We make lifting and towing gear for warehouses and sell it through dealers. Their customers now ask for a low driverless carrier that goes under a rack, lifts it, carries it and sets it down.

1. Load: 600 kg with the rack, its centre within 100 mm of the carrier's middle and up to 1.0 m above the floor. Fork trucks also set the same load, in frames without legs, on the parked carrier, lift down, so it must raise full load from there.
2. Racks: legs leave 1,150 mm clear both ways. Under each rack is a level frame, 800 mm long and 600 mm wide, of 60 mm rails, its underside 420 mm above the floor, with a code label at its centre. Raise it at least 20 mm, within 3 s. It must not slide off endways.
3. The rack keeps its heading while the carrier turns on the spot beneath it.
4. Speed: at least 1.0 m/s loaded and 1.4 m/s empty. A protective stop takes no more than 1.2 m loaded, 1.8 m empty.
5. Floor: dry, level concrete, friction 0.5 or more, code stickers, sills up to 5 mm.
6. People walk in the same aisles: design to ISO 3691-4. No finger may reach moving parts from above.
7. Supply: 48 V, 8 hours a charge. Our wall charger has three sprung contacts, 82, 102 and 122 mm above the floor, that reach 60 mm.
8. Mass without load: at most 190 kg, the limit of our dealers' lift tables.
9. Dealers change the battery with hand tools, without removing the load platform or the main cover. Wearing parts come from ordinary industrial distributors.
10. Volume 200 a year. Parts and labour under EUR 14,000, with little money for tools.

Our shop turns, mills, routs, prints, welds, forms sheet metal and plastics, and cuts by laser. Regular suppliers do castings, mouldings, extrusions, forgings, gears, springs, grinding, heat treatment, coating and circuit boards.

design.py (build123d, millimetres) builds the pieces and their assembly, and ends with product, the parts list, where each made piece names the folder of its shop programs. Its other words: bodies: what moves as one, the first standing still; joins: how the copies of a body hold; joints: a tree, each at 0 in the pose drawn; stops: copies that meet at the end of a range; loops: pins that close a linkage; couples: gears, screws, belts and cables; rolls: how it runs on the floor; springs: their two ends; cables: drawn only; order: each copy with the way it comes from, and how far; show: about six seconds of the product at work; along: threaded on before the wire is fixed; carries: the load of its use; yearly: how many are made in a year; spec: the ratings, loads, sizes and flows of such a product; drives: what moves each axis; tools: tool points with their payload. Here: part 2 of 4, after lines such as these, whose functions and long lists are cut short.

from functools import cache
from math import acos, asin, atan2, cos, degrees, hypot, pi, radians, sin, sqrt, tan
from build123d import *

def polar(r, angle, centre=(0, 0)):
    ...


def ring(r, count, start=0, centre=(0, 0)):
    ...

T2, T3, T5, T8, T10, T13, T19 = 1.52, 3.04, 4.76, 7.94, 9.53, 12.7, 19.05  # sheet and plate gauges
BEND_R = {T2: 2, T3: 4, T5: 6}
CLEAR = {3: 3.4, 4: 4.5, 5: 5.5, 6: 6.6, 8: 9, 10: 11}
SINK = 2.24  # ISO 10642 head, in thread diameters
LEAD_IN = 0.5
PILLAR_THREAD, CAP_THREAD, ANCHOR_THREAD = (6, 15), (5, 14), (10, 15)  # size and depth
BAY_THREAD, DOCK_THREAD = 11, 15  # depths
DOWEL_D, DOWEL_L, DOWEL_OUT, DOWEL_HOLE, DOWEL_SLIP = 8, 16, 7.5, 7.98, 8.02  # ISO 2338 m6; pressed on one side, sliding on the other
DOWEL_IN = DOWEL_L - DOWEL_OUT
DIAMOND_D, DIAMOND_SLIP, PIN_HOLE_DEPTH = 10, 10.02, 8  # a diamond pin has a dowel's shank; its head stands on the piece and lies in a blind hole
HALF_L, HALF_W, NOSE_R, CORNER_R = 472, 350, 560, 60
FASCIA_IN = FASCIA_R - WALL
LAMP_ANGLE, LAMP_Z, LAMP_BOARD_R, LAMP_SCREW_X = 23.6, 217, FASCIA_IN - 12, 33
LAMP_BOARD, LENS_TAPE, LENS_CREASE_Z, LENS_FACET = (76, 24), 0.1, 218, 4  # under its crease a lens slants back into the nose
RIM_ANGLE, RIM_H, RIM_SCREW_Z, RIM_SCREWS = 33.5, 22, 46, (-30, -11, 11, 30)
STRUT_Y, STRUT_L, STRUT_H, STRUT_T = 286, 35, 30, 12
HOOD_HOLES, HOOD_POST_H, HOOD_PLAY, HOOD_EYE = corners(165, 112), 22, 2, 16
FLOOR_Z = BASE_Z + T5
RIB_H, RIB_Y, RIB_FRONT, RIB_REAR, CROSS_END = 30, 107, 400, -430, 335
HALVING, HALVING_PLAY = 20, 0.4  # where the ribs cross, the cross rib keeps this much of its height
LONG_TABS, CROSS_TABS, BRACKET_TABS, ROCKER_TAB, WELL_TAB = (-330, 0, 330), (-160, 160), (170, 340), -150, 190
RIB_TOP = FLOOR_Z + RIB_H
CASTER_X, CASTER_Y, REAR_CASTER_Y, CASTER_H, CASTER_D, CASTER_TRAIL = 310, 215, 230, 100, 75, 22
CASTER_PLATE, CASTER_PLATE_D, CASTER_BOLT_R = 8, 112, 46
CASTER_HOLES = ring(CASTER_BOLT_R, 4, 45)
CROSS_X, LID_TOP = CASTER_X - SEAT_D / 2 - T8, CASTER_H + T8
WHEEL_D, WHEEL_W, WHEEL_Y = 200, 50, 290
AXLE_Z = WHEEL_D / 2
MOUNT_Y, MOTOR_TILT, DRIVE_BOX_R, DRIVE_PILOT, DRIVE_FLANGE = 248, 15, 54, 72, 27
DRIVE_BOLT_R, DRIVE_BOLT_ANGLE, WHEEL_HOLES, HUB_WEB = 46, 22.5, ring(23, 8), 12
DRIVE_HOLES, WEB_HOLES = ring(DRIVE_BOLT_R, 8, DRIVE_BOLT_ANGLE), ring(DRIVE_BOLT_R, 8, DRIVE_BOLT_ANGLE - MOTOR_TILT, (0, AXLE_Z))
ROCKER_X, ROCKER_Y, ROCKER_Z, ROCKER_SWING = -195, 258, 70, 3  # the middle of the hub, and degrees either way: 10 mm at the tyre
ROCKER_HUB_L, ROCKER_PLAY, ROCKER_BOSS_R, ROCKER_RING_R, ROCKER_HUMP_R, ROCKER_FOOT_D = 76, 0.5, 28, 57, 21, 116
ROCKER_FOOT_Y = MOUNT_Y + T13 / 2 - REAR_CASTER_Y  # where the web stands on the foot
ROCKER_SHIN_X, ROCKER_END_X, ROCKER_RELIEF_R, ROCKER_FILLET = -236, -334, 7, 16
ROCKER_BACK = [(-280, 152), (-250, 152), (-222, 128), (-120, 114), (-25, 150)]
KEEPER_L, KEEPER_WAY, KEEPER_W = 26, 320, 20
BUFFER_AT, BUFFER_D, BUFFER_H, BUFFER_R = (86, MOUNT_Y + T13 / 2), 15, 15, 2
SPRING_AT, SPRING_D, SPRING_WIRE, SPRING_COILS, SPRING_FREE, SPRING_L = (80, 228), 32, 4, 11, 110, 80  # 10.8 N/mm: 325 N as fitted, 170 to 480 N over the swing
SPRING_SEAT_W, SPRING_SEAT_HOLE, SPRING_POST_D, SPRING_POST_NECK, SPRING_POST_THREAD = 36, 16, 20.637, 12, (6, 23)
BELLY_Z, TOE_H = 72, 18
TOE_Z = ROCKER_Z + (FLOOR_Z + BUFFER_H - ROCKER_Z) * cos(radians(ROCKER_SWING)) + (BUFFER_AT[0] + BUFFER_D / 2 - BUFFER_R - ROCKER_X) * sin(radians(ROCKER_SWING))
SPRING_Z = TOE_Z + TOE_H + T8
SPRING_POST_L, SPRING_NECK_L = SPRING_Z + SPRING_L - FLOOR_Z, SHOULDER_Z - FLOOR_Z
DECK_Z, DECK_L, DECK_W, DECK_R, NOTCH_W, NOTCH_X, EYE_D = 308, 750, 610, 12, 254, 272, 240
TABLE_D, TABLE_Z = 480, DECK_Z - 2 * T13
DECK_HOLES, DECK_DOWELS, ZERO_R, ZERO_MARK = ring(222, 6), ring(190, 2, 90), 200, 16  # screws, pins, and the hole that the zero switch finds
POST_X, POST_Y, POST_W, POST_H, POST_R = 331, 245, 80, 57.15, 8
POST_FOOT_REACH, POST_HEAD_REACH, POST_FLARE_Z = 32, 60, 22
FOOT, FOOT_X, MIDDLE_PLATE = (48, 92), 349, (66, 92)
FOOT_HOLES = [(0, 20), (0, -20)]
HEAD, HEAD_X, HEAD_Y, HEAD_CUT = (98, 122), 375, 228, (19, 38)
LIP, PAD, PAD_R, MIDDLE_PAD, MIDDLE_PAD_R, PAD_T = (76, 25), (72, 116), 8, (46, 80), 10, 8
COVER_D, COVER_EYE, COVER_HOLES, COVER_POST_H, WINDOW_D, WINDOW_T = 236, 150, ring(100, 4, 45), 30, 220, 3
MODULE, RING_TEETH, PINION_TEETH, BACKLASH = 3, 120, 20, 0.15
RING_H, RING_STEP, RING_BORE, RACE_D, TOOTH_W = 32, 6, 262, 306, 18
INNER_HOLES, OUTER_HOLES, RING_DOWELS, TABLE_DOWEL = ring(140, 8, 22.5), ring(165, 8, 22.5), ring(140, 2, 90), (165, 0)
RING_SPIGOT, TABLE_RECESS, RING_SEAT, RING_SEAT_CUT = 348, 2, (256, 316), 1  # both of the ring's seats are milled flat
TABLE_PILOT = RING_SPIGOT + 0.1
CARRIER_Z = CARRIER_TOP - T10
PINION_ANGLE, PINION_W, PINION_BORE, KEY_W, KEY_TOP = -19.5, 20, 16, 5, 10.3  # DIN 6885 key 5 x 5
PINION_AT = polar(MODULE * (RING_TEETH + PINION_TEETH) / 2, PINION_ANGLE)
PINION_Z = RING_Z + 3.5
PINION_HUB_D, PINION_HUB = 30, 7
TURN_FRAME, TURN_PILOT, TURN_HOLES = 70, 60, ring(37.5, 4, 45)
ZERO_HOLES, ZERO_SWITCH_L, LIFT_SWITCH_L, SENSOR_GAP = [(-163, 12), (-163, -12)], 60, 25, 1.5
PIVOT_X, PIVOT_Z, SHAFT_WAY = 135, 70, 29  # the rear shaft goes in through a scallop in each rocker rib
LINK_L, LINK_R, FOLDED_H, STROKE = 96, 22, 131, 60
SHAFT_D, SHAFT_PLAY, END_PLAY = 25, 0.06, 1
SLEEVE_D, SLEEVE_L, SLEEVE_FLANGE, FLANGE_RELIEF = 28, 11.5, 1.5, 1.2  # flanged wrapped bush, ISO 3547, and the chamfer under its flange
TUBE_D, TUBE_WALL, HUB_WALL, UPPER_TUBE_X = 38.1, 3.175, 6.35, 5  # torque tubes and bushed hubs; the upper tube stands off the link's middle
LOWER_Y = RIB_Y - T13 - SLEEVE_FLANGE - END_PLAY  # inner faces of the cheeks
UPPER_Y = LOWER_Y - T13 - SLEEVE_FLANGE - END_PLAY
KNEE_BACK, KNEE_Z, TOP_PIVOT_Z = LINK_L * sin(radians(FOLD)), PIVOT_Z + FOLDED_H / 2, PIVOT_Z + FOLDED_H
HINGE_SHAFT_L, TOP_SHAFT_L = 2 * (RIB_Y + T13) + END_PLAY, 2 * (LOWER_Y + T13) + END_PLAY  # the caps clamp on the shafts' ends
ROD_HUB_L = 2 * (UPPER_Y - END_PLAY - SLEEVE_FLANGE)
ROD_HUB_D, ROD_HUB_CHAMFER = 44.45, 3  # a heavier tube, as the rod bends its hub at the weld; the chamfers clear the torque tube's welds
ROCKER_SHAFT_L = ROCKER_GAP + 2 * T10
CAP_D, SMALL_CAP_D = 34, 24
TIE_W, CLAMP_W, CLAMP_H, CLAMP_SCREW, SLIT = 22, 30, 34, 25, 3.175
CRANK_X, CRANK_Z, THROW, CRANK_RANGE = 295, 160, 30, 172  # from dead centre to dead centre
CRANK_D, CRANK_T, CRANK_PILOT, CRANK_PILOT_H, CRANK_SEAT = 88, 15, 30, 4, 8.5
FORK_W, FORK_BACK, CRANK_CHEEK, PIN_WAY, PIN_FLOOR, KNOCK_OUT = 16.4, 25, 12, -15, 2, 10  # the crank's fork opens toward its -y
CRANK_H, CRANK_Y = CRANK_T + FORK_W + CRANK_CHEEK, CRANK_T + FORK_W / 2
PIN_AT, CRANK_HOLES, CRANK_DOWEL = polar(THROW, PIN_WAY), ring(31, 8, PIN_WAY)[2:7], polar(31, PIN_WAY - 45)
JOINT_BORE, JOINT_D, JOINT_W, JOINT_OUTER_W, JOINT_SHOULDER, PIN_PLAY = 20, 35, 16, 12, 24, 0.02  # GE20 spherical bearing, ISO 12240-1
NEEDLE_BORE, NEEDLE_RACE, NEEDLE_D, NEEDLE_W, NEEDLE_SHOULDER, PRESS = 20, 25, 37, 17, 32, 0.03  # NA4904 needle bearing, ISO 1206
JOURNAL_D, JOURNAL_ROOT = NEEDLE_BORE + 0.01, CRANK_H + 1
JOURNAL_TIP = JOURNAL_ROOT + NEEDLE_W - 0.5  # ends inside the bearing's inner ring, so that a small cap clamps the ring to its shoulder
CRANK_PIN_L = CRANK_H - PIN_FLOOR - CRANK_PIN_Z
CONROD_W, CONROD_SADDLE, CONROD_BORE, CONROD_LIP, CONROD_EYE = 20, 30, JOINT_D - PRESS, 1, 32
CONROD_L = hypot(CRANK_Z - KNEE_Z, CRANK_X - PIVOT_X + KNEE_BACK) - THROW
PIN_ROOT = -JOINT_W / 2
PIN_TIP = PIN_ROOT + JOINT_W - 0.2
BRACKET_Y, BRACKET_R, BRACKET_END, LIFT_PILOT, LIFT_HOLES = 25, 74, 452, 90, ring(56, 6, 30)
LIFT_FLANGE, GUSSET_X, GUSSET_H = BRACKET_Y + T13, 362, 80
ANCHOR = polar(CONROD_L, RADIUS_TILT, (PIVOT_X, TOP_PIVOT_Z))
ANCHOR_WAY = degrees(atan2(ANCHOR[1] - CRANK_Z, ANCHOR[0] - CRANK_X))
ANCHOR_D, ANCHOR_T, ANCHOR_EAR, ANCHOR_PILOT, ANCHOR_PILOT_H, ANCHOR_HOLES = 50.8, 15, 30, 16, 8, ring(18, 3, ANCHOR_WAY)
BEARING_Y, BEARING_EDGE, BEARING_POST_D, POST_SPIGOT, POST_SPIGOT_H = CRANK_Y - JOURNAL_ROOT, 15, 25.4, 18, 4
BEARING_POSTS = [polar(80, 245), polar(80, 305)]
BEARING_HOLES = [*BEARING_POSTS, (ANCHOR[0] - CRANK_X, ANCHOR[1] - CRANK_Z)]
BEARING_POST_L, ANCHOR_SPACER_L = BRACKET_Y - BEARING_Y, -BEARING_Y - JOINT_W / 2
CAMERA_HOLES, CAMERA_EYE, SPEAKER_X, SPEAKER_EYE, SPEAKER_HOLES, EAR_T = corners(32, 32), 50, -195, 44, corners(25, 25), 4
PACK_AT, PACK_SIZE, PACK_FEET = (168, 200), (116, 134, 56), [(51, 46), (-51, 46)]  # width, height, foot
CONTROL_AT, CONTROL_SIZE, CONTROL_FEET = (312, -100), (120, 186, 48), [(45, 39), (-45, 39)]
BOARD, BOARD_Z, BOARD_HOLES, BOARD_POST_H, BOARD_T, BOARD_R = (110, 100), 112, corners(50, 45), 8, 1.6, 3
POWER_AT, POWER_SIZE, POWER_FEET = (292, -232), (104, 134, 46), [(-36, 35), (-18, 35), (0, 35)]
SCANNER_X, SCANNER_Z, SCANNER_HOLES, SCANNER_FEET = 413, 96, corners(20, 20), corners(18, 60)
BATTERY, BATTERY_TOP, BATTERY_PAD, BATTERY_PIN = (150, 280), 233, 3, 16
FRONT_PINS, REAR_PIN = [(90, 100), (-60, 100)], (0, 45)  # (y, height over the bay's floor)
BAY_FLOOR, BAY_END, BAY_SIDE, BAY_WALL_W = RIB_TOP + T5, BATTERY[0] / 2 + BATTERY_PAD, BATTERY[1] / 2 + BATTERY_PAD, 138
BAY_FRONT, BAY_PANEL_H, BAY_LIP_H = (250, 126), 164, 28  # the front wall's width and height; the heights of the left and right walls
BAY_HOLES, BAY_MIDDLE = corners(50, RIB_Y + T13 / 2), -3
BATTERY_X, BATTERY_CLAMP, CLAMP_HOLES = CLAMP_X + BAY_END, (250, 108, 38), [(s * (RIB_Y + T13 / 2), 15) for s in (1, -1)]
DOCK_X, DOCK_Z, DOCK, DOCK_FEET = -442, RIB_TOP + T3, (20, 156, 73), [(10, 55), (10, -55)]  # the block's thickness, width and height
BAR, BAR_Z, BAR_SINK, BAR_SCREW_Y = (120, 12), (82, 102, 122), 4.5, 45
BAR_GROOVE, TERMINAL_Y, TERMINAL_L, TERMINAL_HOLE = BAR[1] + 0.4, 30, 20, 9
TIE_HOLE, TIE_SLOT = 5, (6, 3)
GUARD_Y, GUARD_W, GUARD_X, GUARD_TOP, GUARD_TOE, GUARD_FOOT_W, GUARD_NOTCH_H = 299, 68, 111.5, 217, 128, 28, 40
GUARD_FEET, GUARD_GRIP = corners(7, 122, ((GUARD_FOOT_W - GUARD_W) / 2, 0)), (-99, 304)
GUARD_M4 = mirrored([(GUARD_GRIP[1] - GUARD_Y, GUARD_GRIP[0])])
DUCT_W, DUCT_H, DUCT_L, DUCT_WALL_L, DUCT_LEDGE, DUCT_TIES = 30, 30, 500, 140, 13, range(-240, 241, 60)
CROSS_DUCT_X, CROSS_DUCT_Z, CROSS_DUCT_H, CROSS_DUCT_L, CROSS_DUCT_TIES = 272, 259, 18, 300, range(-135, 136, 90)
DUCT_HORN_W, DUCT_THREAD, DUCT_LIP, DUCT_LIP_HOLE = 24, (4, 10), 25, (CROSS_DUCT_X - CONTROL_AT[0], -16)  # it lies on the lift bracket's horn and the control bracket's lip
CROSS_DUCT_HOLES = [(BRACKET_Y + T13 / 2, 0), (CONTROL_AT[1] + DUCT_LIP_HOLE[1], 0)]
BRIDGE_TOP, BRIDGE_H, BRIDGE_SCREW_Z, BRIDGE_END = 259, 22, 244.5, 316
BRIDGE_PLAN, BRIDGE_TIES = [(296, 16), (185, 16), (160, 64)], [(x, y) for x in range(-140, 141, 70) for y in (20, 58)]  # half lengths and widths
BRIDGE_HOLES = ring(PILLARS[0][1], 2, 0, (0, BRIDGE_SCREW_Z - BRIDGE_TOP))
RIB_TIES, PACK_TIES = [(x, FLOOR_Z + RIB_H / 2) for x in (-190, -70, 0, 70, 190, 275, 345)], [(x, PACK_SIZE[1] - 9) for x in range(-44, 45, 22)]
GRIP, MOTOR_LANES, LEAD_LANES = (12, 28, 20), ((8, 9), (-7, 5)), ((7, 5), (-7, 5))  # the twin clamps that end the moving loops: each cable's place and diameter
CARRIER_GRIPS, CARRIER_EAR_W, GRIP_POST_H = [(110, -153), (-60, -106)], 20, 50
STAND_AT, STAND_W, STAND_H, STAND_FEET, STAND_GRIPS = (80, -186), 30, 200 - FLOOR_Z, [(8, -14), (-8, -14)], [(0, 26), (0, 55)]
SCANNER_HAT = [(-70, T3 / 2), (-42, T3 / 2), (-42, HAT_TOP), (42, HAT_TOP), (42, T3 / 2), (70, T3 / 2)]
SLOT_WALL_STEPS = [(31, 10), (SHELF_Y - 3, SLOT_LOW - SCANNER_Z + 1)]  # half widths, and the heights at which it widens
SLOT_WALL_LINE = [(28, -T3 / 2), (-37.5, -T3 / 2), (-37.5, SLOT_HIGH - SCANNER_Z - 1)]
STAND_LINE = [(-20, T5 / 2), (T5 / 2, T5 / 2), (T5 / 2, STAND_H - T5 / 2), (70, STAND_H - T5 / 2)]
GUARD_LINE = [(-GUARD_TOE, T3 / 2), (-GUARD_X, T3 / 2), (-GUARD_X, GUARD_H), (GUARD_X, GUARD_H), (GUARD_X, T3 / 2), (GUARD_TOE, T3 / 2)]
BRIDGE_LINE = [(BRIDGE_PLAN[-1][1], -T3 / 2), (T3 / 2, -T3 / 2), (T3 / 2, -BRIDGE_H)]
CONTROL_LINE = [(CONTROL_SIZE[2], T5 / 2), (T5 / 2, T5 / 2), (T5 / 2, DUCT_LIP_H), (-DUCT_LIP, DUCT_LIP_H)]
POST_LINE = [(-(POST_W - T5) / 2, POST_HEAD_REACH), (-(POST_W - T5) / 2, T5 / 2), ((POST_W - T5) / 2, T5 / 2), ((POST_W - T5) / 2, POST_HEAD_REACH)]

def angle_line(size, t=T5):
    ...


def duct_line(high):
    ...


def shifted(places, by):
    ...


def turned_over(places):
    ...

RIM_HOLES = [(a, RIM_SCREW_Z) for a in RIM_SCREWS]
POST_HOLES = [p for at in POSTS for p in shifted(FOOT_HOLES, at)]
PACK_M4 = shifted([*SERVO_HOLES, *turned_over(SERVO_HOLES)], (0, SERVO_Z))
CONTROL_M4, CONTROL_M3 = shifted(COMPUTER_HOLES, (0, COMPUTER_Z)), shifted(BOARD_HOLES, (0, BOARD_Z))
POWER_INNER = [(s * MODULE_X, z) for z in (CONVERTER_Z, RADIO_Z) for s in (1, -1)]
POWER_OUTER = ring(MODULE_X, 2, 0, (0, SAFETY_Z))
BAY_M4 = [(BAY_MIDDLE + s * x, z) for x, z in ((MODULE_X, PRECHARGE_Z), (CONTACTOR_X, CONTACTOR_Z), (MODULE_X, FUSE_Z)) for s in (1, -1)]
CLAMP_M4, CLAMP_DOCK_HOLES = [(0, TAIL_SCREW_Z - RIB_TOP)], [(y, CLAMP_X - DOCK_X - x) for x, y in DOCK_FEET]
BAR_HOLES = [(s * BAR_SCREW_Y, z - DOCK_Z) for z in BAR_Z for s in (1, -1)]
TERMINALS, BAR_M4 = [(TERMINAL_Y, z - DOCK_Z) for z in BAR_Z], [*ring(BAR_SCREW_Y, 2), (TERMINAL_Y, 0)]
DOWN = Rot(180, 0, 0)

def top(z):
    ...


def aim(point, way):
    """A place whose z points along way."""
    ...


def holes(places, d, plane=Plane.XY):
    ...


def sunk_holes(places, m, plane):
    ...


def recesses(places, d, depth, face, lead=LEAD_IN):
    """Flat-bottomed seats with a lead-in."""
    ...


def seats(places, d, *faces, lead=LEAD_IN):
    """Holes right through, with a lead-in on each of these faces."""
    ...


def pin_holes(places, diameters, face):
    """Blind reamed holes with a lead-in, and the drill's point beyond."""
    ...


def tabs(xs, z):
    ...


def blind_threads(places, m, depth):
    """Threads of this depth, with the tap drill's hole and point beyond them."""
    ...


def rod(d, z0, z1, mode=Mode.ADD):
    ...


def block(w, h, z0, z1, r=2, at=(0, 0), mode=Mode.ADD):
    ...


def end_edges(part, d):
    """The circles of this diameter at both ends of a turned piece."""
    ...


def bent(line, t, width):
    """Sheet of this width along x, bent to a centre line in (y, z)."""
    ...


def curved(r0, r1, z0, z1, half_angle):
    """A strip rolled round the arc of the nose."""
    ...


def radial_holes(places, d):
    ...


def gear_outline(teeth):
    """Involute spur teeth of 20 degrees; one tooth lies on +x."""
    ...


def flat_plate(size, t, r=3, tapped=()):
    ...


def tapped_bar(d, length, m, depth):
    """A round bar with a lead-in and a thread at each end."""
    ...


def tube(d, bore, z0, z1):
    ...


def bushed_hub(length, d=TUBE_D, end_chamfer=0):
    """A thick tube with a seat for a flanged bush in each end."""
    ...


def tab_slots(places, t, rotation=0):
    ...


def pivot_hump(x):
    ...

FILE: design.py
def make_lift_bracket():
    """Carries the lift gearbox and the radius rod's anchor, and hands what is left of their forces to the chassis."""
    centre = (CRANK_X, CRANK_Z)
    flank = degrees(acos((BRACKET_R - ANCHOR_EAR) / hypot(ANCHOR[0] - CRANK_X, ANCHOR[1] - CRANK_Z)))
    with BuildPart() as bracket:
        with BuildSketch():
            left = PIVOT_X - 2 * LINK_R
            Polygon((left, FLOOR_Z), (BRACKET_END, FLOOR_Z), (BRACKET_END, RIB_TOP), (CRANK_X + BRACKET_R + 4, RIB_TOP), (CRANK_X + BRACKET_R, CRANK_Z),
                    (CRANK_X - BRACKET_R, CRANK_Z), (CRANK_X - BRACKET_R - 30, RIB_TOP), (left, RIB_TOP), align=None)
            pivot_hump(PIVOT_X)
            tabs(BRACKET_TABS, FLOOR_Z)
            with Locations(centre):
                Circle(BRACKET_R)
            with Locations(ANCHOR):
                Circle(ANCHOR_EAR)
            Polygon(polar(BRACKET_R, ANCHOR_WAY - flank, centre), polar(ANCHOR_EAR, ANCHOR_WAY - flank, ANCHOR),
                    polar(ANCHOR_EAR, ANCHOR_WAY + flank, ANCHOR), polar(BRACKET_R, ANCHOR_WAY + flank, centre), align=None)
            with Locations((CROSS_DUCT_X, CRANK_Z)):
                Rectangle(DUCT_HORN_W, CROSS_DUCT_Z - CRANK_Z, align=(Align.CENTER, Align.MIN))
            with Locations((CROSS_X + T8 / 2, FLOOR_Z)):
                Rectangle(T8 + HALVING_PLAY, 2 * RIB_H, mode=Mode.SUBTRACT)
        extrude(amount=T13)
        seats([centre], LIFT_PILOT, DOWN)
        seats([(PIVOT_X, PIVOT_Z)], SHAFT_D, DOWN)
        holes(shifted(LIFT_HOLES, centre), CLEAR[10])
        holes(shifted(BEARING_POSTS, centre), 10)
        seats([ANCHOR], ANCHOR_PILOT, top(T13))
        holes(shifted(ANCHOR_HOLES, ANCHOR), CLEAR[8])
        blind_threads([aim((CROSS_DUCT_X, CROSS_DUCT_Z, T13 / 2), (0, 1, 0))], *DUCT_THREAD)
    return bracket.part


def make_gusset():
    reach = RIB_Y - BRACKET_Y - T13
    with BuildPart() as gusset:
        with BuildSketch():
            Polygon((0, 0), (reach, 0), (reach, RIB_H), (12, GUSSET_H), (0, GUSSET_H), align=None)
        extrude(amount=T8)
    return gusset.part


def make_rim():
    with BuildPart() as rim:
        add(curved(FASCIA_IN - T5, FASCIA_IN, FLOOR_Z, FLOOR_Z + RIM_H, RIM_ANGLE))
        radial_holes(RIM_HOLES, 4)
    return rim.part


# ---- Rockers
def make_carrier_web():
    """The rocker's beam: a step for the spring's seat on its toe, then the gearbox, the hub, and the caster's foot behind."""
    toe, step, sole = SPRING_AT[0] + SPRING_SEAT_W / 2, SPRING_AT[0] - SPRING_SEAT_W / 2, CASTER_H + T8
    with BuildPart() as web:
        with BuildSketch() as outline:
            Polygon((ROCKER_SHIN_X, sole), (ROCKER_SHIN_X, BELLY_Z), (0, BELLY_Z), (0, TOE_Z), (toe, TOE_Z), (toe, TOE_Z + TOE_H), (step, TOE_Z + TOE_H), (step, SPRING_Z),
                    polar(ROCKER_RING_R - 1, 20, (0, AXLE_Z)), *reversed(ROCKER_BACK), (ROCKER_END_X, sole + 10), (ROCKER_END_X, sole), align=None)
            with Locations((0, AXLE_Z)):
                Circle(ROCKER_RING_R)
            with Locations((ROCKER_X, ROCKER_Z)):
                Circle(ROCKER_BOSS_R)
                Circle((TUBE_D + HALVING_PLAY) / 2, mode=Mode.SUBTRACT)
            fillet([outline.vertices().sort_by_distance(at)[0] for at in ((ROCKER_SHIN_X, sole), (ROCKER_X + ROCKER_BOSS_R, BELLY_Z))], ROCKER_FILLET)
            tabs([-CASTER_X], sole)
            with Locations((CASTER_HOLES[0][0] - CASTER_X, sole)):
                Circle(ROCKER_RELIEF_R, mode=Mode.SUBTRACT)  # over a caster's screw
        extrude(amount=T13)
        seats([(0, AXLE_Z)], DRIVE_PILOT, top(T13), DOWN)
        holes(WEB_HOLES, CLEAR[8])
    return web.part


def make_rocker_hub():
    return bushed_hub(ROCKER_HUB_L)


def make_rocker_foot():
    with BuildPart() as foot:
        with BuildSketch():
            Circle(ROCKER_FOOT_D / 2)
            tab_slots([(0, ROCKER_FOOT_Y)], T13)
        extrude(amount=T8)
        holes(CASTER_HOLES, 8)
    return foot.part


def make_spring_seat():
    """Lies on the rocker's toe, and reaches inboard round the neck of the spring's post."""
    with BuildPart() as seat:
        with BuildSketch():
            Circle(SPRING_SEAT_W / 2)
            Rectangle(SPRING_SEAT_W, MOUNT_Y + T13 - SPRING_AT[1], align=(Align.CENTER, Align.MIN))
        extrude(amount=T8)
        holes([(0, 0)], SPRING_SEAT_HOLE)
    return seat.part


def make_rocker_spring():
    return tube(SPRING_D, SPRING_D - 2 * SPRING_WIRE, 0, SPRING_L)


def make_spring_post():
    """Guides the spring, which bears on an end cap at its top. A screw from under the base plate draws it down, and so loads the spring."""
    with BuildPart() as post:
        rod(SPRING_POST_NECK, 0, SPRING_NECK_L)
        rod(SPRING_POST_D, SPRING_NECK_L, SPRING_POST_L)
        levels = post.edges().group_by(Axis.Z)
        chamfer(levels[0] + levels[-1], LEAD_IN)
        blind_threads([DOWN], *SPRING_POST_THREAD)
        blind_threads([top(SPRING_POST_L)], *CAP_THREAD)
    return post.part


def make_rocker_shaft():
    return tapped_bar(SHAFT_D - SHAFT_PLAY, ROCKER_SHAFT_L, *CAP_THREAD)


def make_shaft_keeper():
    """Screwed to a rocker's shaft and to the outer rib."""
    with BuildPart() as keeper:
        with BuildSketch():
            Circle(CAP_D / 2)
            with Locations((KEEPER_L / 2, 0)):
                SlotCenterToCenter(KEEPER_L, KEEPER_W)
        extrude(amount=T5)
        sunk_holes([(0, 0), (KEEPER_L, 0)], 5, Plane.XY.offset(T5))
    return keeper.part


# ---- Lift
def make_link_cheek():
    with BuildPart() as cheek:
        with BuildSketch():
            SlotCenterToCenter(LINK_L, 2 * LINK_R)
        extrude(amount=T13)
        seats(ring(LINK_L / 2, 2), SLEEVE_D, top(T13), lead=FLANGE_RELIEF)
    return cheek.part


def torque_tube(inner_y):
    """Welded between a link's cheeks, it makes the left and right sides of the lift rise as one."""
    return tube(TUBE_D, TUBE_D - 2 * TUBE_WALL, -inner_y, inner_y)


def make_lower_torque_tube():
    return torque_tube(LOWER_Y)


def make_upper_torque_tube():
    return torque_tube(UPPER_Y)


def make_hinge_shaft():
    return tapped_bar(SHAFT_D - SHAFT_PLAY, HINGE_SHAFT_L, *CAP_THREAD)


def make_top_shaft():
    return tapped_bar(SHAFT_D - SHAFT_PLAY, TOP_SHAFT_L, *CAP_THREAD)


def make_rod_hub():
    """A rod's small end: it hands the rod's force to the shaft right beside the links, so that the shaft hardly bends."""
    return bushed_hub(ROD_HUB_L, ROD_HUB_D, ROD_HUB_CHAMFER)


def shaft_cap(d):
    with BuildPart() as cap:
        rod(d, 0, T5)
        sunk_holes([(0, 0)], 5, Plane.XY.offset(T5))
    return cap.part


def make_end_cap():
    return shaft_cap(CAP_D)


def make_small_cap():
    return shaft_cap(SMALL_CAP_D)


def tie_rod_outline():
    with BuildSketch() as outline:
        Rectangle(2 * PIVOT_X, TIE_W)
        with Locations(*ring(PIVOT_X, 2)):
            Circle(LINK_R)
            with Locations((0, CLAMP_H / 2)):
                RectangleRounded(CLAMP_W, CLAMP_H, 2)
    return outline.sketch


def make_tie_rod():
    """Each end is a slit clamp on a knee shaft."""
    with BuildPart() as tie:
        extrude(tie_rod_outline(), T13)
        seats(ring(PIVOT_X, 2), SHAFT_D, top(T13), DOWN)
        for s in (1, -1):
            with Locations((s * PIVOT_X, CLAMP_H, 0)):
                Box(SLIT, 2 * CLAMP_H, 3 * T13, mode=Mode.SUBTRACT)
            with Locations(aim((s * PIVOT_X, CLAMP_SCREW, T13 / 2), (s, 0, 0))):
                rod(CLEAR[6], 0, CLAMP_W, Mode.SUBTRACT)
                rod(6, -CLAMP_W, 0, Mode.SUBTRACT)
    return tie.part


def make_connecting_rod():
    """Its saddle is welded to the hub; the big end's bearing stops on a lip."""
    with BuildPart() as conrod:
        with BuildSketch() as outline:
            Rectangle(CONROD_L, CONROD_W, align=(Align.MIN, Align.CENTER))
            with Locations((CONROD_L, 0)):
                Circle(JOINT_D / 2 + 10)
            fillet([v for v in outline.vertices() if abs(abs(v.Y) - CONROD_W / 2) < 0.01 and v.X > 1], 12)
            Polygon((0, -CONROD_SADDLE / 2), (17, -CONROD_SADDLE / 2), (40, -CONROD_W / 2), (40, CONROD_W / 2), (17, CONROD_SADDLE / 2), (0, CONROD_SADDLE / 2), align=None)
            Circle(ROD_HUB_D / 2, mode=Mode.SUBTRACT)
        extrude(amount=T13)
        holes([(CONROD_L, 0)], CONROD_EYE)
        recesses([(CONROD_L, 0)], CONROD_BORE, T13 - CONROD_LIP, top(T13))
    return conrod.part


def make_crank():
    """A fork round the connecting rod, on the gearbox's flange at one end and in a needle bearing at the other."""
    with BuildPart() as crank:
        rod(CRANK_D, 0, CRANK_H)
        rod(CRANK_PILOT - PIN_PLAY, -CRANK_PILOT_H, 0)
        rod(JOINT_SHOULDER, CRANK_H, JOURNAL_ROOT)
        rod(JOURNAL_D, JOURNAL_ROOT, JOURNAL_TIP)
        levels = crank.edges().group_by(Axis.Z)
        chamfer(levels[0] + levels[-1], LEAD_IN)
        blind_threads([top(JOURNAL_TIP)], *CAP_THREAD)
        with Locations((0, FORK_BACK, CRANK_T)):
            Box(2 * CRANK_D, CRANK_D, FORK_W, align=(Align.CENTER, Align.MAX, Align.MIN), mode=Mode.SUBTRACT)
        with Locations(top(CRANK_H)), Locations(*CRANK_HOLES):
            CounterBoreHole(CLEAR[8] / 2, 7, CRANK_H - CRANK_T + CRANK_SEAT)
        recesses([PIN_AT], JOINT_BORE - PRESS, CRANK_H - PIN_FLOOR, DOWN)
        holes([PIN_AT], KNOCK_OUT)
        with Locations(CRANK_DOWEL):
            rod(DOWEL_HOLE, 0, CRANK_T, Mode.SUBTRACT)
    return crank.part


def make_crank_pin():
    """Pressed in from the flange's side; the gearbox's flange then shuts it in."""
    with BuildPart() as pin:
        rod(JOINT_BORE, 0, CRANK_PIN_L)
        chamfer(end_edges(pin.part, JOINT_BORE), LEAD_IN)
    return pin.part


def make_anchor_pin():
    with BuildPart() as pin:
        rod(ANCHOR_PILOT - PIN_PLAY, -BRACKET_Y - ANCHOR_PILOT_H, -BRACKET_Y)
        rod(ANCHOR_D, -BRACKET_Y, ANCHOR_T - BRACKET_Y)
        rod(JOINT_SHOULDER, ANCHOR_T - BRACKET_Y, PIN_ROOT)
        rod(JOINT_BORE - PIN_PLAY, PIN_ROOT, PIN_TIP)
        levels = pin.edges().group_by(Axis.Z)
        chamfer(levels[0] + levels[-1], LEAD_IN)
        holes(ANCHOR_HOLES, 8)
        blind_threads([top(PIN_TIP)], *ANCHOR_THREAD)
    return pin.part


def bearing_post(length):
    """Its spigot is pressed into the bearing plate."""
    with BuildPart() as post:
        rod(BEARING_POST_D, 0, length)
        rod(POST_SPIGOT, length, length + POST_SPIGOT_H)
        chamfer(post.edges().group_by(Axis.Z)[-1], LEAD_IN)
        holes([(0, 0)], CLEAR[10])
    return post.part


def make_bearing_post():
    return bearing_post(BEARING_POST_L)


def make_anchor_spacer():
    return bearing_post(ANCHOR_SPACER_L)


def make_bearing_plate():
    """Its bearing's seat faces the crank. It finds its own place on the journal before its three screws are tightened."""
    with BuildPart() as plate:
        with BuildSketch():
            Polygon(*reversed(turned_over([*BEARING_HOLES, polar(BEARING_EDGE + 1, 150)])), align=None)
            offset(amount=BEARING_EDGE)
        extrude(amount=T19)
        holes(turned_over(BEARING_HOLES), CLEAR[10])
        holes([(0, 0)], NEEDLE_SHOULDER)
        recesses([(0, 0)], NEEDLE_D - PRESS, NEEDLE_W, top(T19))
        recesses(turned_over(BEARING_HOLES), POST_SPIGOT - PRESS, POST_SPIGOT_H + 1, top(T19))
    return plate.part


def make_lift_carrier():
    with BuildPart() as carrier:
        with BuildSketch():
            RectangleRounded(2 * (PIVOT_X + 37), 2 * (LOWER_Y + T13 + 10), 20)
            Circle(RACE_D / 2 + 3)
            with Locations((PINION_AT[0] - 20, PINION_AT[1])):
                RectangleRounded(TURN_FRAME + 44, TURN_FRAME + 4, 10)
            with Locations(*HOOD_HOLES):
                Circle(10)
            SlotCenterPoint((CARRIER_GRIPS[0][0], -RIB_Y), CARRIER_GRIPS[0], CARRIER_EAR_W)
            with PolarLocations(85, 4):
                RectangleRounded(60, 100, 16, mode=Mode.SUBTRACT)
        extrude(amount=T10)
        add(tube(RING_SEAT[1], RING_SEAT[0], T10 - RING_SEAT_CUT, T10), mode=Mode.SUBTRACT)
        holes([(0, 0)], CAMERA_EYE)
        seats([PINION_AT], TURN_PILOT, DOWN)
        holes(INNER_HOLES, 8)
        holes(RING_DOWELS, DOWEL_HOLE)
        holes([*CAMERA_HOLES, *COVER_HOLES, *HOOD_HOLES, *CARRIER_GRIPS], 4)
        holes(ZERO_HOLES, 5)
        sunk_holes(shifted(TURN_HOLES, PINION_AT), 5, Plane.XY.offset(T10))
    return carrier.part


def make_carrier_lug():
    with BuildPart() as lug:
        with BuildSketch():
            Circle(LINK_R)
            Rectangle(2 * LINK_R, CARRIER_Z - TOP_PIVOT_Z, align=(Align.CENTER, Align.MIN))
        extrude(amount=T13)
        seats([(0, 0)], SHAFT_D, top(T13), DOWN)
    return lug.part


# ---- Turntable and deck
def make_pinion():
    with BuildPart() as pinion:
        extrude(gear_outline(PINION_TEETH), PINION_W, dir=(0, 0, 1))
        rod(PINION_HUB_D, -PINION_HUB, 0)
        holes([(0, 0)], PINION_BORE)
        chamfer(end_edges(pinion.part, PINION_BORE), LEAD_IN)
        Box(KEY_TOP, KEY_W, 3 * PINION_W, align=(Align.MIN, Align.CENTER, Align.CENTER), mode=Mode.SUBTRACT)
    return pinion.part


def make_switch_plate():
    with BuildPart() as plate:
        block(52, 42, 0, T5, 6, (17 - ZERO_R, 0))
        holes(ZERO_HOLES, CLEAR[5])
        holes([(-ZERO_R, 0)], 8)
    return plate.part


def make_turntable():
    """Lies on its back. The recess is its seat and its pilot on the slewing ring."""
    with BuildPart() as table:
        rod(TABLE_D, 0, T13)
        recesses([(0, 0)], TABLE_PILOT, TABLE_RECESS, top(T13))
        holes([(0, 0)], EYE_D)
        holes(DECK_HOLES, 8)
        holes([*DECK_DOWELS, TABLE_DOWEL], DOWEL_HOLE)
        holes([(-ZERO_R, 0)], ZERO_MARK)
        sunk_holes(OUTER_HOLES, 8, -Plane.XY)
    return table.part


def deck_outline():
    with BuildSketch() as outline:
        Rectangle(DECK_L, DECK_W)
        with Locations(*ring(DECK_L / 2, 2)):
            Rectangle(DECK_L - 2 * NOTCH_X, NOTCH_W, mode=Mode.SUBTRACT)
        fillet(outline.vertices(), DECK_R)
    return outline.sketch


def make_deck():
    with BuildPart() as deck:
        extrude(deck_outline(), T13)
        holes([(0, 0)], EYE_D)
        sunk_holes(DECK_HOLES, 8, Plane.XY.offset(T13))
        sunk_holes(POST_HOLES, 6, -Plane.XY)
        pin_holes(DECK_DOWELS, (DOWEL_SLIP, DIAMOND_SLIP), DOWN)
    return deck.part


def make_post_foot():
    return flat_plate(FOOT, T8, tapped=FOOT_HOLES)


def make_post_column():
    """A channel whose flanges flare out under the head; x runs up the post."""
    with BuildPart() as column:
        add(bent(POST_LINE, T5, POST_H))
        with BuildSketch(Plane.XZ):
            with BuildLine():
                neck = Polyline((-POST_H / 2, POST_HEAD_REACH), (-POST_H / 2, POST_FOOT_REACH), (POST_FLARE_Z - POST_H / 2, POST_FOOT_REACH))
                flare = JernArc(neck @ 1, (1, 0), POST_HEAD_REACH - POST_FOOT_REACH, 90)
                Line(flare @ 1, neck @ 0)
            make_face()
        extrude(amount=POST_W, both=True, mode=Mode.SUBTRACT)
    return column.part


def make_post_head():
    """Its outer corner is cut off, so that the safety edge stands proud of it; the right-hand heads lie turned over."""
    x, y = HEAD[0] / 2, HEAD[1] / 2
    with BuildPart() as head:
        with BuildSketch():
            RectangleRounded(*HEAD, 6)
            Polygon((x, y - HEAD_CUT[1]), (x, y), (x - HEAD_CUT[0], y), align=None, mode=Mode.SUBTRACT)
        extrude(amount=T8)
    return head.part


def make_post_lip():
    with BuildPart() as lip:
        with BuildSketch() as outline:
            Rectangle(*LIP, align=(Align.CENTER, Align.MIN))
            fillet(outline.vertices().group_by(Axis.Y)[-1], 4)
        extrude(amount=T13)
    return lip.part


def make_corner_pad():
    return flat_plate(PAD, PAD_T, PAD_R)


def make_middle_plate():
    return flat_plate(MIDDLE_PLATE, T8, tapped=FOOT_HOLES)


def make_middle_tube():
    with BuildPart() as tube:
        with BuildSketch():
            RectangleRounded(POST_H, POST_H, POST_R)
            RectangleRounded(POST_H - 2 * T5, POST_H - 2 * T5, POST_R - T5, mode=Mode.SUBTRACT)
        extrude(amount=POST_W / 2, both=True)
    return tube.part


def make_middle_pad():
    return flat_plate(MIDDLE_PAD, PAD_T, MIDDLE_PAD_R)


def make_centre_ring():
    with BuildPart() as cover:
        rod(COVER_D, 0, T3)
        holes([(0, 0)], COVER_EYE)
        holes(COVER_HOLES, CLEAR[4])
    return cover.part


def make_centre_window():
    with BuildPart() as window:
        rod(WINDOW_D, 0, WINDOW_T)
        holes(COVER_HOLES, CLEAR[4])
    return window.part


# ---- Brackets and electric pieces
def angle_bracket(size, feet, drilled):
    with BuildPart() as bracket:
        add(bent(angle_line(size), T5, size[0]))
        holes(feet, CLEAR[4])
        for d, places in drilled.items():
            holes(places, d, Plane.XZ)
    return bracket.part


def make_drive_bracket():
    return angle_bracket(PACK_SIZE, PACK_FEET, {4: PACK_M4, TIE_HOLE: PACK_TIES})


def make_control_bracket():
    """An arm rises from it, whose lip carries the cross duct."""
    wide, high, _ = CONTROL_SIZE
    with BuildPart() as bracket:
        add(bent(CONTROL_LINE, T5, wide))
        with BuildSketch(Plane.XZ):
            Rectangle(2 * wide, 2 * high)
            with Locations((DUCT_LIP_HOLE[0], 0)):
                Rectangle(DUCT_W, 2 * CROSS_DUCT_Z)
        extrude(amount=wide, both=True, mode=Mode.INTERSECT)
        holes(CONTROL_FEET, CLEAR[4])
        holes([DUCT_LIP_HOLE], 4)
        holes(CONTROL_M4, 4, Plane.XZ)
        holes(CONTROL_M3, 3, Plane.XZ)
    return bracket.part


def make_power_bracket():
    return angle_bracket(POWER_SIZE, POWER_FEET, {4: POWER_INNER + POWER_OUTER})


def make_cable_stand():
    """Holds the fixed ends of the loops that follow the lift."""
    with BuildPart() as stand:
        add(bent(STAND_LINE, T5, STAND_W))
        holes(STAND_FEET, CLEAR[4])
        holes(STAND_GRIPS, 4)
    return stand.part


def make_wheel_guard():
    """An arch over the tyre that keeps the harness off it and carries the side duct; x points outboard. Its legs are notched round the outer rocker rib."""
    with BuildPart() as guard:
        add(bent(GUARD_LINE, T3, GUARD_W))
        with BuildSketch(Plane.XZ):
            with Locations((GUARD_FOOT_W, 0)):
                RectangleRounded(GUARD_W, 2 * GUARD_NOTCH_H, 6)
        extrude(amount=2 * GUARD_X, both=True, mode=Mode.SUBTRACT)
        holes(GUARD_FEET, CLEAR[4])
        holes(GUARD_M4, 4)
    return guard.part

def tie_slots(places, plane):
    with BuildSketch(plane) as slots:
        with Locations(*places):
            SlotOverall(*TIE_SLOT)
    extrude(slots.sketch, DUCT_W, both=True, mode=Mode.SUBTRACT)


def make_side_duct():
    """A channel where it passes the hood; beyond, its outer wall runs on with a ledge, so that cables can leave inboard."""
    with BuildPart() as duct:
        add(bent(duct_line(DUCT_H), T2, DUCT_L))
        for s in (1, -1):
            block(DUCT_L, 2 * DUCT_W, 0, DUCT_H, 6, (s * (DUCT_L + DUCT_WALL_L) / 2, -DUCT_W / 2 - DUCT_LEDGE), Mode.SUBTRACT)
        tie_slots([(x, DUCT_H - 5) for x in DUCT_TIES], Plane.XZ)
    return duct.part


def make_cross_duct():
    with BuildPart() as duct:
        add(bent(duct_line(CROSS_DUCT_H), T2, CROSS_DUCT_L))
        holes(CROSS_DUCT_HOLES, CLEAR[4])
        tie_slots([(x, CROSS_DUCT_H - 5) for x in CROSS_DUCT_TIES], Plane.XZ)
    return duct.part


def make_cable_bridge():
    """An angle between the rear pillars, under which the battery slides out; y points to the rear."""
    half = [(BRIDGE_PLAN[0][0], -T3), *BRIDGE_PLAN]
    with BuildPart() as bridge:
        add(bent(BRIDGE_LINE, T3, 2 * BRIDGE_END))
        with BuildSketch():
            Rectangle(2 * HALF_W, HALF_W)
            Polygon(*half, *reversed(turned_over(half)), align=None, mode=Mode.SUBTRACT)
        extrude(amount=-T3 - BEND_R[T3], mode=Mode.SUBTRACT)
        holes(BRIDGE_HOLES, CLEAR[4], Plane.XZ)
        tie_slots(BRIDGE_TIES, Plane.XY)
    return bridge.part


def make_scanner_bracket():
    with BuildPart() as bracket:
        add(bent(SCANNER_HAT, T3, 56))
        holes(SCANNER_FEET, CLEAR[4])
        holes(SCANNER_HOLES, CLEAR[3])
    return bracket.part


def make_slot_wall():
    """Closes the slot behind the scanner, which stands on its tongue; y points forward."""
    with BuildPart() as wall:
        add(bent(SLOT_WALL_LINE, T3, 2 * (STRUT_Y - STRUT_T)))
        with BuildSketch(Plane.XZ):
            with Locations(*SLOT_WALL_STEPS):
                Rectangle(HALF_W, 50, align=(Align.MIN, Align.MAX))
            mirror(about=Plane.YZ)
        extrude(amount=50, both=True, mode=Mode.SUBTRACT)
        holes(SCANNER_HOLES, CLEAR[3])
    return wall.part


def make_battery_bay():
    """A tray that is open to the rear; its left wall carries fuses, contactor and precharge relay."""
    side, end, low = BAY_SIDE + T5 / 2, BAY_END + T5 / 2, T5 / 2
    with BuildPart() as bay:
        add(Pos(BAY_MIDDLE, 0) * bent([(side, BAY_PANEL_H), (side, low), (-side, low), (-side, BAY_LIP_H)], T5, BAY_WALL_W))
        add(Rot(0, 0, -90) * bent([(0, low), (end, low), (end, BAY_FRONT[1])], T5, BAY_FRONT[0]))
        block(100, 120, 0, T5, 15, mode=Mode.SUBTRACT)
        holes(BAY_HOLES, CLEAR[5])
        holes([(y, z + T5) for y, z in FRONT_PINS], BATTERY_PIN + 0.5, Plane.YZ)
        with BuildSketch(Plane.YZ.offset(BAY_END)):
            with Locations((0, 55)):
                RectangleRounded(190, 60, 15)
        extrude(amount=T5, mode=Mode.SUBTRACT)
        holes(BAY_M4, 4, Plane.XZ)
    return bay.part


def make_battery_clamp():
    """Shuts the bay, and carries the charging block and the tail's upper screw; y points to the rear."""
    wide, high, foot = BATTERY_CLAMP
    with BuildPart() as clamp:
        add(bent(angle_line(BATTERY_CLAMP, T3), T3, wide))
        with BuildSketch(Plane.XZ):
            Polygon((wide / 2, 24), (wide / 2, high), (16, high), align=None)
            mirror(about=Plane.YZ)
        extrude(amount=-T3, mode=Mode.SUBTRACT)
        with BuildSketch():
            Polygon((DOCK[1] / 2, foot), (wide / 2, foot - 14), (wide / 2, foot), align=None)
            mirror(about=Plane.YZ)
        extrude(amount=T3, mode=Mode.SUBTRACT)
        holes(CLAMP_HOLES, CLEAR[5])
        holes(CLAMP_DOCK_HOLES, CLEAR[6])
        holes([(REAR_PIN[0], REAR_PIN[1] + T5)], BATTERY_PIN + 0.5, Plane.XZ)
        holes(CLAMP_M4, 4, Plane.XZ)
    return clamp.part


def make_dock_block():
    """Lies on its back: x across the robot, y up, z toward the charger."""
    thick, wide, high = DOCK
    with BuildPart() as dock:
        Box(wide, high, thick, align=(Align.CENTER, Align.MIN, Align.MAX))
        with Locations(*[(0, z - DOCK_Z) for z in BAR_Z]):
            Box(wide, BAR_GROOVE, 2 * BAR_SINK, mode=Mode.SUBTRACT)
        holes(BAR_HOLES, CLEAR[4])
        holes(TERMINALS, TERMINAL_HOLE)
        blind_threads([aim((y, 0, -x), (0, -1, 0)) for x, y in DOCK_FEET], 6, DOCK_THREAD)
    return dock.part


def make_charging_bar():
    with BuildPart() as bar:
        with BuildSketch():
            SlotOverall(*BAR)
        extrude(amount=T5)
        holes(BAR_M4, 4)
    return bar.part


def make_io_board():
    with BuildPart() as board:
        block(*BOARD, 0, BOARD_T, BOARD_R)
        holes(BOARD_HOLES, 3.2)
    return board.part


def make_lamp_board():
    with BuildPart() as board:
        block(*LAMP_BOARD, 0, BOARD_T, BOARD_R)
        holes(ring(LAMP_SCREW_X, 2), 3.2)
    return board.part


# ---- Standard parts
CAP_HEADS = {3: (5.5, 2.5), 4: (7, 3), 5: (8.5, 4), 6: (10, 5), 8: (13, 6), 10: (16, 8)}  # across, key
BUTTON_HEADS = {3: (5.7, 2), 4: (7.6, 2.5), 5: (9.5, 3), 6: (10.5, 4), 8: (14, 5)}


def hexagon(flats, z0, z1, mode=Mode.ADD):
    with BuildSketch(Plane.XY.offset(z0)) as face:
        RegularPolygon(flats / 2, 6, major_radius=False)
    extrude(face.sketch, z1 - z0, mode=mode)


@cache
def make_screw(name):
    """An ISO 4762, 7380 or 10642 screw by its name; the shank points to -z."""
    standard, size = name.split(" M")
    m, length = map(int, size.split("x"))
    across, key = (CAP_HEADS if standard == "ISO4762" else BUTTON_HEADS)[m]
    head = {"ISO4762": m, "ISO7380": 0.55 * m, "ISO10642": 0}[standard]
    tip = min(0.12 * m, 0.6)
    with BuildPart() as screw:
        with BuildSketch(Plane.XZ):
            with BuildLine():
                Polyline((0, head), (0, -length), (m / 2 - tip, -length), (m / 2, tip - length))
                if standard == "ISO4762":
                    Polyline((m / 2, tip - length), (m / 2, 0), (across / 2, 0), (across / 2, 0.9 * m), (0.45 * across, m), (0, m))
                elif standard == "ISO7380":
                    Polyline((m / 2, tip - length), (m / 2, 0), (across / 2, 0), (across / 2, 0.15 * head))
                    RadiusArc((across / 2, 0.15 * head), (0.62 * key, head), -0.6 * across)
                    Line((0.62 * key, head), (0, head))
                else:
                    Polyline((m / 2, tip - length), (m / 2, (1 - SINK) * m / 2), (SINK * m / 2, 0), (0, 0))
            make_face()
        revolve(axis=Axis.Z)
        hexagon(key, head - 0.42 * m, head, Mode.SUBTRACT)
    return screw.part


def make_tapping_screw():
    with BuildPart() as screw:
        with BuildSketch(Plane.XZ):
            Polygon((0, -9.5), (0.3, -9.5), (1.45, -7.2), (1.45, 0), (2.75, 0), (2.75, 1.4), (1.8, 2.4), (0, 2.4), align=None)
        revolve(axis=Axis.Z)
        block(3, 0.8, 1, 2.4, 0.1, mode=Mode.SUBTRACT)
        block(0.8, 3, 1, 2.4, 0.1, mode=Mode.SUBTRACT)
    return screw.part


def make_nut(d, flats, high):
    with BuildPart() as nut:
        hexagon(flats, 0, high)
        holes([(0, 0)], d)
    return nut.part


def make_cable_clamp(lanes):
    """Two halves, drawn as one; the cables run along x."""
    with BuildPart() as clamp:
        block(*GRIP[:2], 0, GRIP[2], 1)
        holes([(0, 0)], CLEAR[4])
        for y, d in lanes:
            holes([(y, GRIP[2] / 2)], d, Plane.YZ)
    return clamp.part


def make_standoff(m, length, stud):
    with BuildPart() as standoff:
        hexagon({3: 5.5, 4: 7, 5: 8}[m], 0, length)
        rod(m, -stud, 0)
        rod(m, max(length - 12, 1), length, Mode.SUBTRACT)
    return standoff.part


def make_dowel():
    with BuildPart() as dowel:
        rod(DOWEL_D, 0, DOWEL_L)
        chamfer(end_edges(dowel.part, DOWEL_D), 0.8)
    return dowel.part


def make_diamond_pin():
    """Its head is relieved along x, the way to the pilot or dowel that it works with: it only clocks."""
    with BuildPart() as pin:
        rod(DOWEL_D, 0, DOWEL_IN)
        rod(DIAMOND_D, DOWEL_IN, DOWEL_L)
        levels = pin.edges().group_by(Axis.Z)
        chamfer(levels[0] + levels[-1], 0.8)
        with BuildSketch(Plane.XY.offset(DOWEL_IN)):
            Polygon((4.2, 0), (1.2, -5.4), (6, -5.4), (6, 5.4), (1.2, 5.4), align=None)
            mirror(about=Plane.YZ)
        extrude(amount=DOWEL_OUT, mode=Mode.SUBTRACT)
    return pin.part


KEY_L = 25


def key_shape(mode=Mode.ADD):
    with BuildSketch(Plane.YZ.offset(PINION_BORE / 2 - 3)) as face:
        SlotOverall(KEY_L, KEY_W, rotation=90)
    extrude(face.sketch, KEY_W, mode=mode)


def make_key():
    with BuildPart() as key:
        key_shape()
    return key.part


def make_link_bush():
    with BuildPart() as bush:
        rod(SLEEVE_D + 0.04, SLEEVE_FLANGE - SLEEVE_L, 0)
        chamfer(bush.edges().group_by(Axis.Z)[0], LEAD_IN)
        rod(35, 0, SLEEVE_FLANGE)
        fillet([e for e in bush.edges().group_by(Axis.Z)[-3] if e.geom_type == GeomType.CIRCLE and e.radius < SLEEVE_D / 2 + 1], 1)
        seats([(0, 0)], SHAFT_D, top(SLEEVE_FLANGE), DOWN * top(SLEEVE_L - SLEEVE_FLANGE), lead=0.3)
    return bush.part


def make_joint_inner():
    with BuildPart() as inner:
        Sphere(14.5)
        Cylinder(JOINT_D, JOINT_W, mode=Mode.INTERSECT)
        holes([(0, 0)], JOINT_BORE)
    return inner.part


def make_joint_outer():
    with BuildPart() as outer:
        Cylinder(JOINT_D / 2, JOINT_OUTER_W)
        chamfer(end_edges(outer.part, JOINT_D), LEAD_IN)
        Sphere(14.54, mode=Mode.SUBTRACT)
    return outer.part


def make_needle_inner():
    return tube(NEEDLE_RACE, NEEDLE_BORE, 0, NEEDLE_W)


def make_needle_outer():
    """Drawn with its needles and seals."""
    with BuildPart() as outer:
        add(tube(NEEDLE_D, NEEDLE_RACE + 0.04, 0, NEEDLE_W))
        chamfer(end_edges(outer.part, NEEDLE_D), 0.3)
    return outer.part


def make_buffer():
    with BuildPart() as buffer:
        rod(BUFFER_D, 0, BUFFER_H)
        fillet(buffer.edges().group_by(Axis.Z)[-1], BUFFER_R)
        rod(5, -6, 0)
    return buffer.part


# ---- Bought units
SOCKET_H = 8


def blind_holes(places, d, z0, z1):
    with Locations(*places):
        rod(d, z0, z1, Mode.SUBTRACT)


@cache
def socket_shell(w):
    with BuildPart() as shell:
        Box(w, w, SOCKET_H, align=(Align.CENTER, Align.CENTER, Align.MIN))
        with Locations((0, 0, SOCKET_H)):
            Box(w - 2, w - 2, 4, mode=Mode.SUBTRACT)
        with Locations((0, w / 2 - 1, SOCKET_H - 1)):
            Box(2, 1, 2)
    return shell.part


def sockets(table):
    """Keyed sockets that stand on a unit's faces. table: a place and a width for each name."""
    for place, w in table.values():
        with Locations(place):
            add(socket_shell(w))


def top_row(case, z, **named):
    """Sockets on a case's top edge, each given by its x and width."""
    return {name: (aim((x, case[1] / 2, z), (0, 1, 0)), w) for name, (x, w) in named.items()}


def front_row(case, y, **named):
    """Sockets on a case's front face, each given by its x and width."""
    return {name: (Pos(x, y, case[2]), w) for name, (x, w) in named.items()}


def fins(count, length, z):
    with Locations(top(z)), GridLocations(10, 0, count, 1):
        Box(4, length, 6, mode=Mode.SUBTRACT)


def motor_sockets(frame, length):
    return top_row((frame, frame), length - 38, motor=(-frame / 6, 18), encoder=(frame / 6, 14))


def make_servo_motor(frame, length, lever=False):
    """Runs along +z from its flange: stator, brake, encoder cap, and sockets for power and encoder on +y."""
    with BuildPart() as motor:
        with BuildSketch() as section:
            Rectangle(frame, frame)
            chamfer(section.vertices(), frame / 8)
        extrude(amount=length - 24)
        block(frame, frame, 0, 10, 6)
        rod(frame - 8, length - 24, length)
        fillet(motor.edges().group_by(Axis.Z)[-1], 4)
        sockets(motor_sockets(frame, length))
        if lever:
            block(52, 10, length, length + 6, 3)  # opens the brake by hand, without power
    return motor.part


DRIVE_BOX_L, DRIVE_NECK, MOTOR_L, SPIGOT_PLAY = 100, 108, 150, 0.03
DRIVE_MOTOR_AT = Pos(0, 0, -DRIVE_BOX_L / 2) * Plane.YZ.offset(DRIVE_NECK).location


def spigot(box, d, high):
    rod(d - SPIGOT_PLAY, 0, high)
    chamfer(box.edges().group_by(Axis.Z)[-1], 1)


def make_drive_gearbox():
    """The mounting face is z = 0; the bevel stage's neck points along +x."""
    with BuildPart() as box:
        rod(2 * DRIVE_BOX_R, -DRIVE_BOX_L, 0)
        chamfer(box.edges().group_by(Axis.Z)[0], 8)
        with BuildSketch(Plane(DRIVE_MOTOR_AT)):
            RectangleRounded(82, 82, 10)
        extrude(amount=-DRIVE_NECK)
        spigot(box, DRIVE_PILOT, T8)
        rod(64.1, -20, T8, Mode.SUBTRACT)
        blind_holes(DRIVE_HOLES, 8, -16, 0)
    return box.part


def make_drive_output():
    with BuildPart() as output:
        rod(64, -19.9, DRIVE_FLANGE)
        rod(24.97, DRIVE_FLANGE, DRIVE_FLANGE + 8)
        chamfer(output.edges().group_by(Axis.Z)[-1], 1)
        blind_holes(WHEEL_HOLES, 6, DRIVE_FLANGE - 16, DRIVE_FLANGE)
    return output.part


def make_wheel_hub():
    seat = MOUNT_Y + DRIVE_FLANGE - WHEEL_Y
    with BuildPart() as hub:
        Cylinder(WHEEL_D / 2 - 15, WHEEL_W)
        holes([(0, 0)], WHEEL_D - 42)
        rod(WHEEL_D - 40, seat, seat + HUB_WEB)
        holes([(0, 0)], 25)
        holes(WHEEL_HOLES, CLEAR[6])
        holes(ring(56, 6), 32)
    return hub.part


def make_tyre():
    with BuildPart() as tyre:
        Cylinder(WHEEL_D / 2, WHEEL_W)
        fillet(end_edges(tyre.part, WHEEL_D), 4)
        holes([(0, 0)], WHEEL_D - 30)
    return tyre.part


def make_caster_plate():
    under = CASTER_H - CASTER_PLATE
    with BuildPart() as plate:
        rod(CASTER_PLATE_D, under, CASTER_H)
        chamfer(plate.edges().group_by(Axis.Z)[-1], LEAD_IN)
        rod(66, under - 6, under)
        rod(20, under - 11, under)
        rod(30, under - 14, under - 11)
        holes(CASTER_HOLES, CLEAR[8])
    return plate.part


def make_caster_fork():
    crown, axle = CASTER_H - CASTER_PLATE - 6, (-CASTER_TRAIL, CASTER_D / 2)
    with BuildPart() as fork:
        rod(66, crown - 9, crown)
        with BuildSketch(Plane.XZ.offset(17), Plane.XZ.offset(-21)):
            Polygon((-25, crown - 8), polar(12, 180, axle), polar(12, -40, axle), (25, crown - 8), align=None)
            with Locations(axle):
                Circle(12)
        extrude(amount=4)
        with Locations((axle[0], 0, axle[1])):
            Cylinder(5, 48, rotation=(90, 0, 0))
        rod(20.1, crown - 9, crown, Mode.SUBTRACT)
        rod(31, crown - 9, crown - 4.9, Mode.SUBTRACT)
    return fork.part


def make_caster_wheel():
    with BuildPart() as wheel:
        Cylinder(CASTER_D / 2, 32)
        fillet(end_edges(wheel.part, CASTER_D), 5)
        Cylinder(12, 33.8)
        holes([(0, 0)], 10.06)
    return wheel.part


LIFT_BOX_L, LIFT_OUT = 105, LIFT_FLANGE - CRANK_Y


def make_lift_gearbox():
    with BuildPart() as box:
        rod(130, -34, 0)
        rod(112, 14 - LIFT_BOX_L, -34)
        block(84, 84, -LIFT_BOX_L, 14 - LIFT_BOX_L, 8)
        spigot(box, LIFT_PILOT, T13 - 1)
        rod(80.1, -20, T13, Mode.SUBTRACT)
        blind_holes(LIFT_HOLES, 10, -22, 0)
    return box.part


def make_lift_output():
    with BuildPart() as output:
        rod(80, -19.9, LIFT_OUT)
        recesses([(0, 0)], CRANK_PILOT, CRANK_PILOT_H + 1, top(LIFT_OUT))
        blind_holes(CRANK_HOLES, 8, LIFT_OUT - 18, LIFT_OUT)
        pin_holes([CRANK_DOWEL], [DIAMOND_SLIP], top(LIFT_OUT))
    return output.part


TURN_BOX_L, TURN_MOTOR_L = 78, 124
TURN_SHOULDER = PINION_Z - PINION_HUB - CARRIER_Z
TURN_TIP = TURN_SHOULDER + PINION_HUB + PINION_W - 0.5
KEY_Z = (TURN_SHOULDER + TURN_TIP) / 2


def make_turn_gearbox():
    with BuildPart() as box:
        block(TURN_FRAME, TURN_FRAME, -20, 0, 8)
        rod(TURN_FRAME - 2, 12 - TURN_BOX_L, -20)
        block(62, 62, -TURN_BOX_L, 12 - TURN_BOX_L, 5)
        spigot(box, TURN_PILOT, 4)
        rod(22.1, -20, 6, Mode.SUBTRACT)
        blind_holes(TURN_HOLES, 5, -14, 0)
    return box.part


def make_turn_output():
    with BuildPart() as output:
        rod(22, -19.9, TURN_SHOULDER)
        rod(PINION_BORE - PIN_PLAY, TURN_SHOULDER, TURN_TIP)
        chamfer(output.edges().group_by(Axis.Z)[-1], LEAD_IN)
        rod(5, TURN_TIP - 14, TURN_TIP, Mode.SUBTRACT)
        with Locations((0, 0, KEY_Z)):
            add(make_key(), mode=Mode.SUBTRACT)
    return output.part


def race(play, mode):
    """The row of balls, drawn as a ring of the inner part."""
    with Locations((0, 0, RING_H / 2)):
        Torus(RACE_D / 2, 5 + play, mode=mode)


def make_inner_ring():
    with BuildPart() as inner:
        rod(RACE_D - 1, 0, RING_H - RING_STEP)
        race(0, Mode.ADD)
        holes([(0, 0)], RING_BORE)
        pin_holes(RING_DOWELS, (DOWEL_SLIP, DIAMOND_SLIP), DOWN)
        with Locations(Plane.XY.offset(RING_H - RING_STEP)), Locations(*INNER_HOLES):
            CounterBoreHole(CLEAR[8] / 2, 7, 10)
    return inner.part


def make_outer_ring():
    with BuildPart() as outer:
        with BuildSketch(Plane.XY.offset(RING_STEP)):
            add(gear_outline(RING_TEETH))
        extrude(amount=TOOTH_W, dir=(0, 0, 1))
        rod(RING_SPIGOT, RING_STEP, RING_H)
        chamfer(outer.edges().group_by(Axis.Z)[-1], 0.3)
        holes([(0, 0)], RACE_D + 1)
        race(0.04, Mode.SUBTRACT)
        holes(OUTER_HOLES, 8)
        pin_holes([TABLE_DOWEL], [DIAMOND_SLIP], top(RING_H))
    return outer.part


BATTERY_H = BATTERY_TOP - BAY_FLOOR
BATTERY_SOCKETS = {name: (aim((x, -BATTERY[1] / 2, z), (0, -1, 0)), w) for name, (x, z, w) in {
    "plus": (10, 143, 18), "minus": (35, 143, 18), "controls": (50, 115, 12), "CAN": (30, 115, 10), "enable": (-20, 143, 10),
    "charge_plus": (-60, 113, 14), "charge_pilot": (-58, 93, 10), "charge_minus": (-60, 73, 14)}.items()}


def make_battery():
    pins = [aim((s * BATTERY[0] / 2, *at), (s, 0, 0)) for s, places in ((1, FRONT_PINS), (-1, [REAR_PIN])) for at in places]
    with BuildPart() as pin:
        rod(BATTERY_PIN, 0, BATTERY_PAD + 8)
        chamfer(pin.edges().group_by(Axis.Z)[-1], 2.5)
        rod(30, 0, BATTERY_PAD)
    with BuildPart() as battery:
        block(*BATTERY, 5, BATTERY_H, 8)
        block(BATTERY[0], BATTERY[1], BATTERY_H - 8, BATTERY_H - 6, 8, mode=Mode.SUBTRACT)
        block(BATTERY[0] - 3, BATTERY[1] - 3, BATTERY_H - 8, BATTERY_H - 6, 7)
        for y in (85, -85):
            block(BATTERY[0] - 16, 26, 0, 5, 4, (0, y))
        with Locations(*pins):
            add(pin.part)
        with BuildSketch(Plane.XY.offset(BATTERY_H - 36)):
            with Locations((-BATTERY[0] / 2, 0)):
                RectangleRounded(68, 130, 12)
                RectangleRounded(52, 112, 6, mode=Mode.SUBTRACT)
        extrude(amount=14)
        sockets(BATTERY_SOCKETS)
    return battery.part


def unit(size, span, screws, table):
    """A cased unit on a base plate: size is the case's, span the plate's."""
    w, h, deep = size
    with BuildPart() as case:
        block(*span, 0, EAR_T, 3)
        block(w, h, EAR_T, deep, 3)
        chamfer(case.edges().group_by(Axis.Z)[-1], 1)
        holes(screws, CLEAR[4])
        sockets(table)
    return case.part


SERVO, PAD_SIZE, THERMAL_T, THERMAL_ROOM = (92, 70, 32), (80, 60), 1.5, 1.2
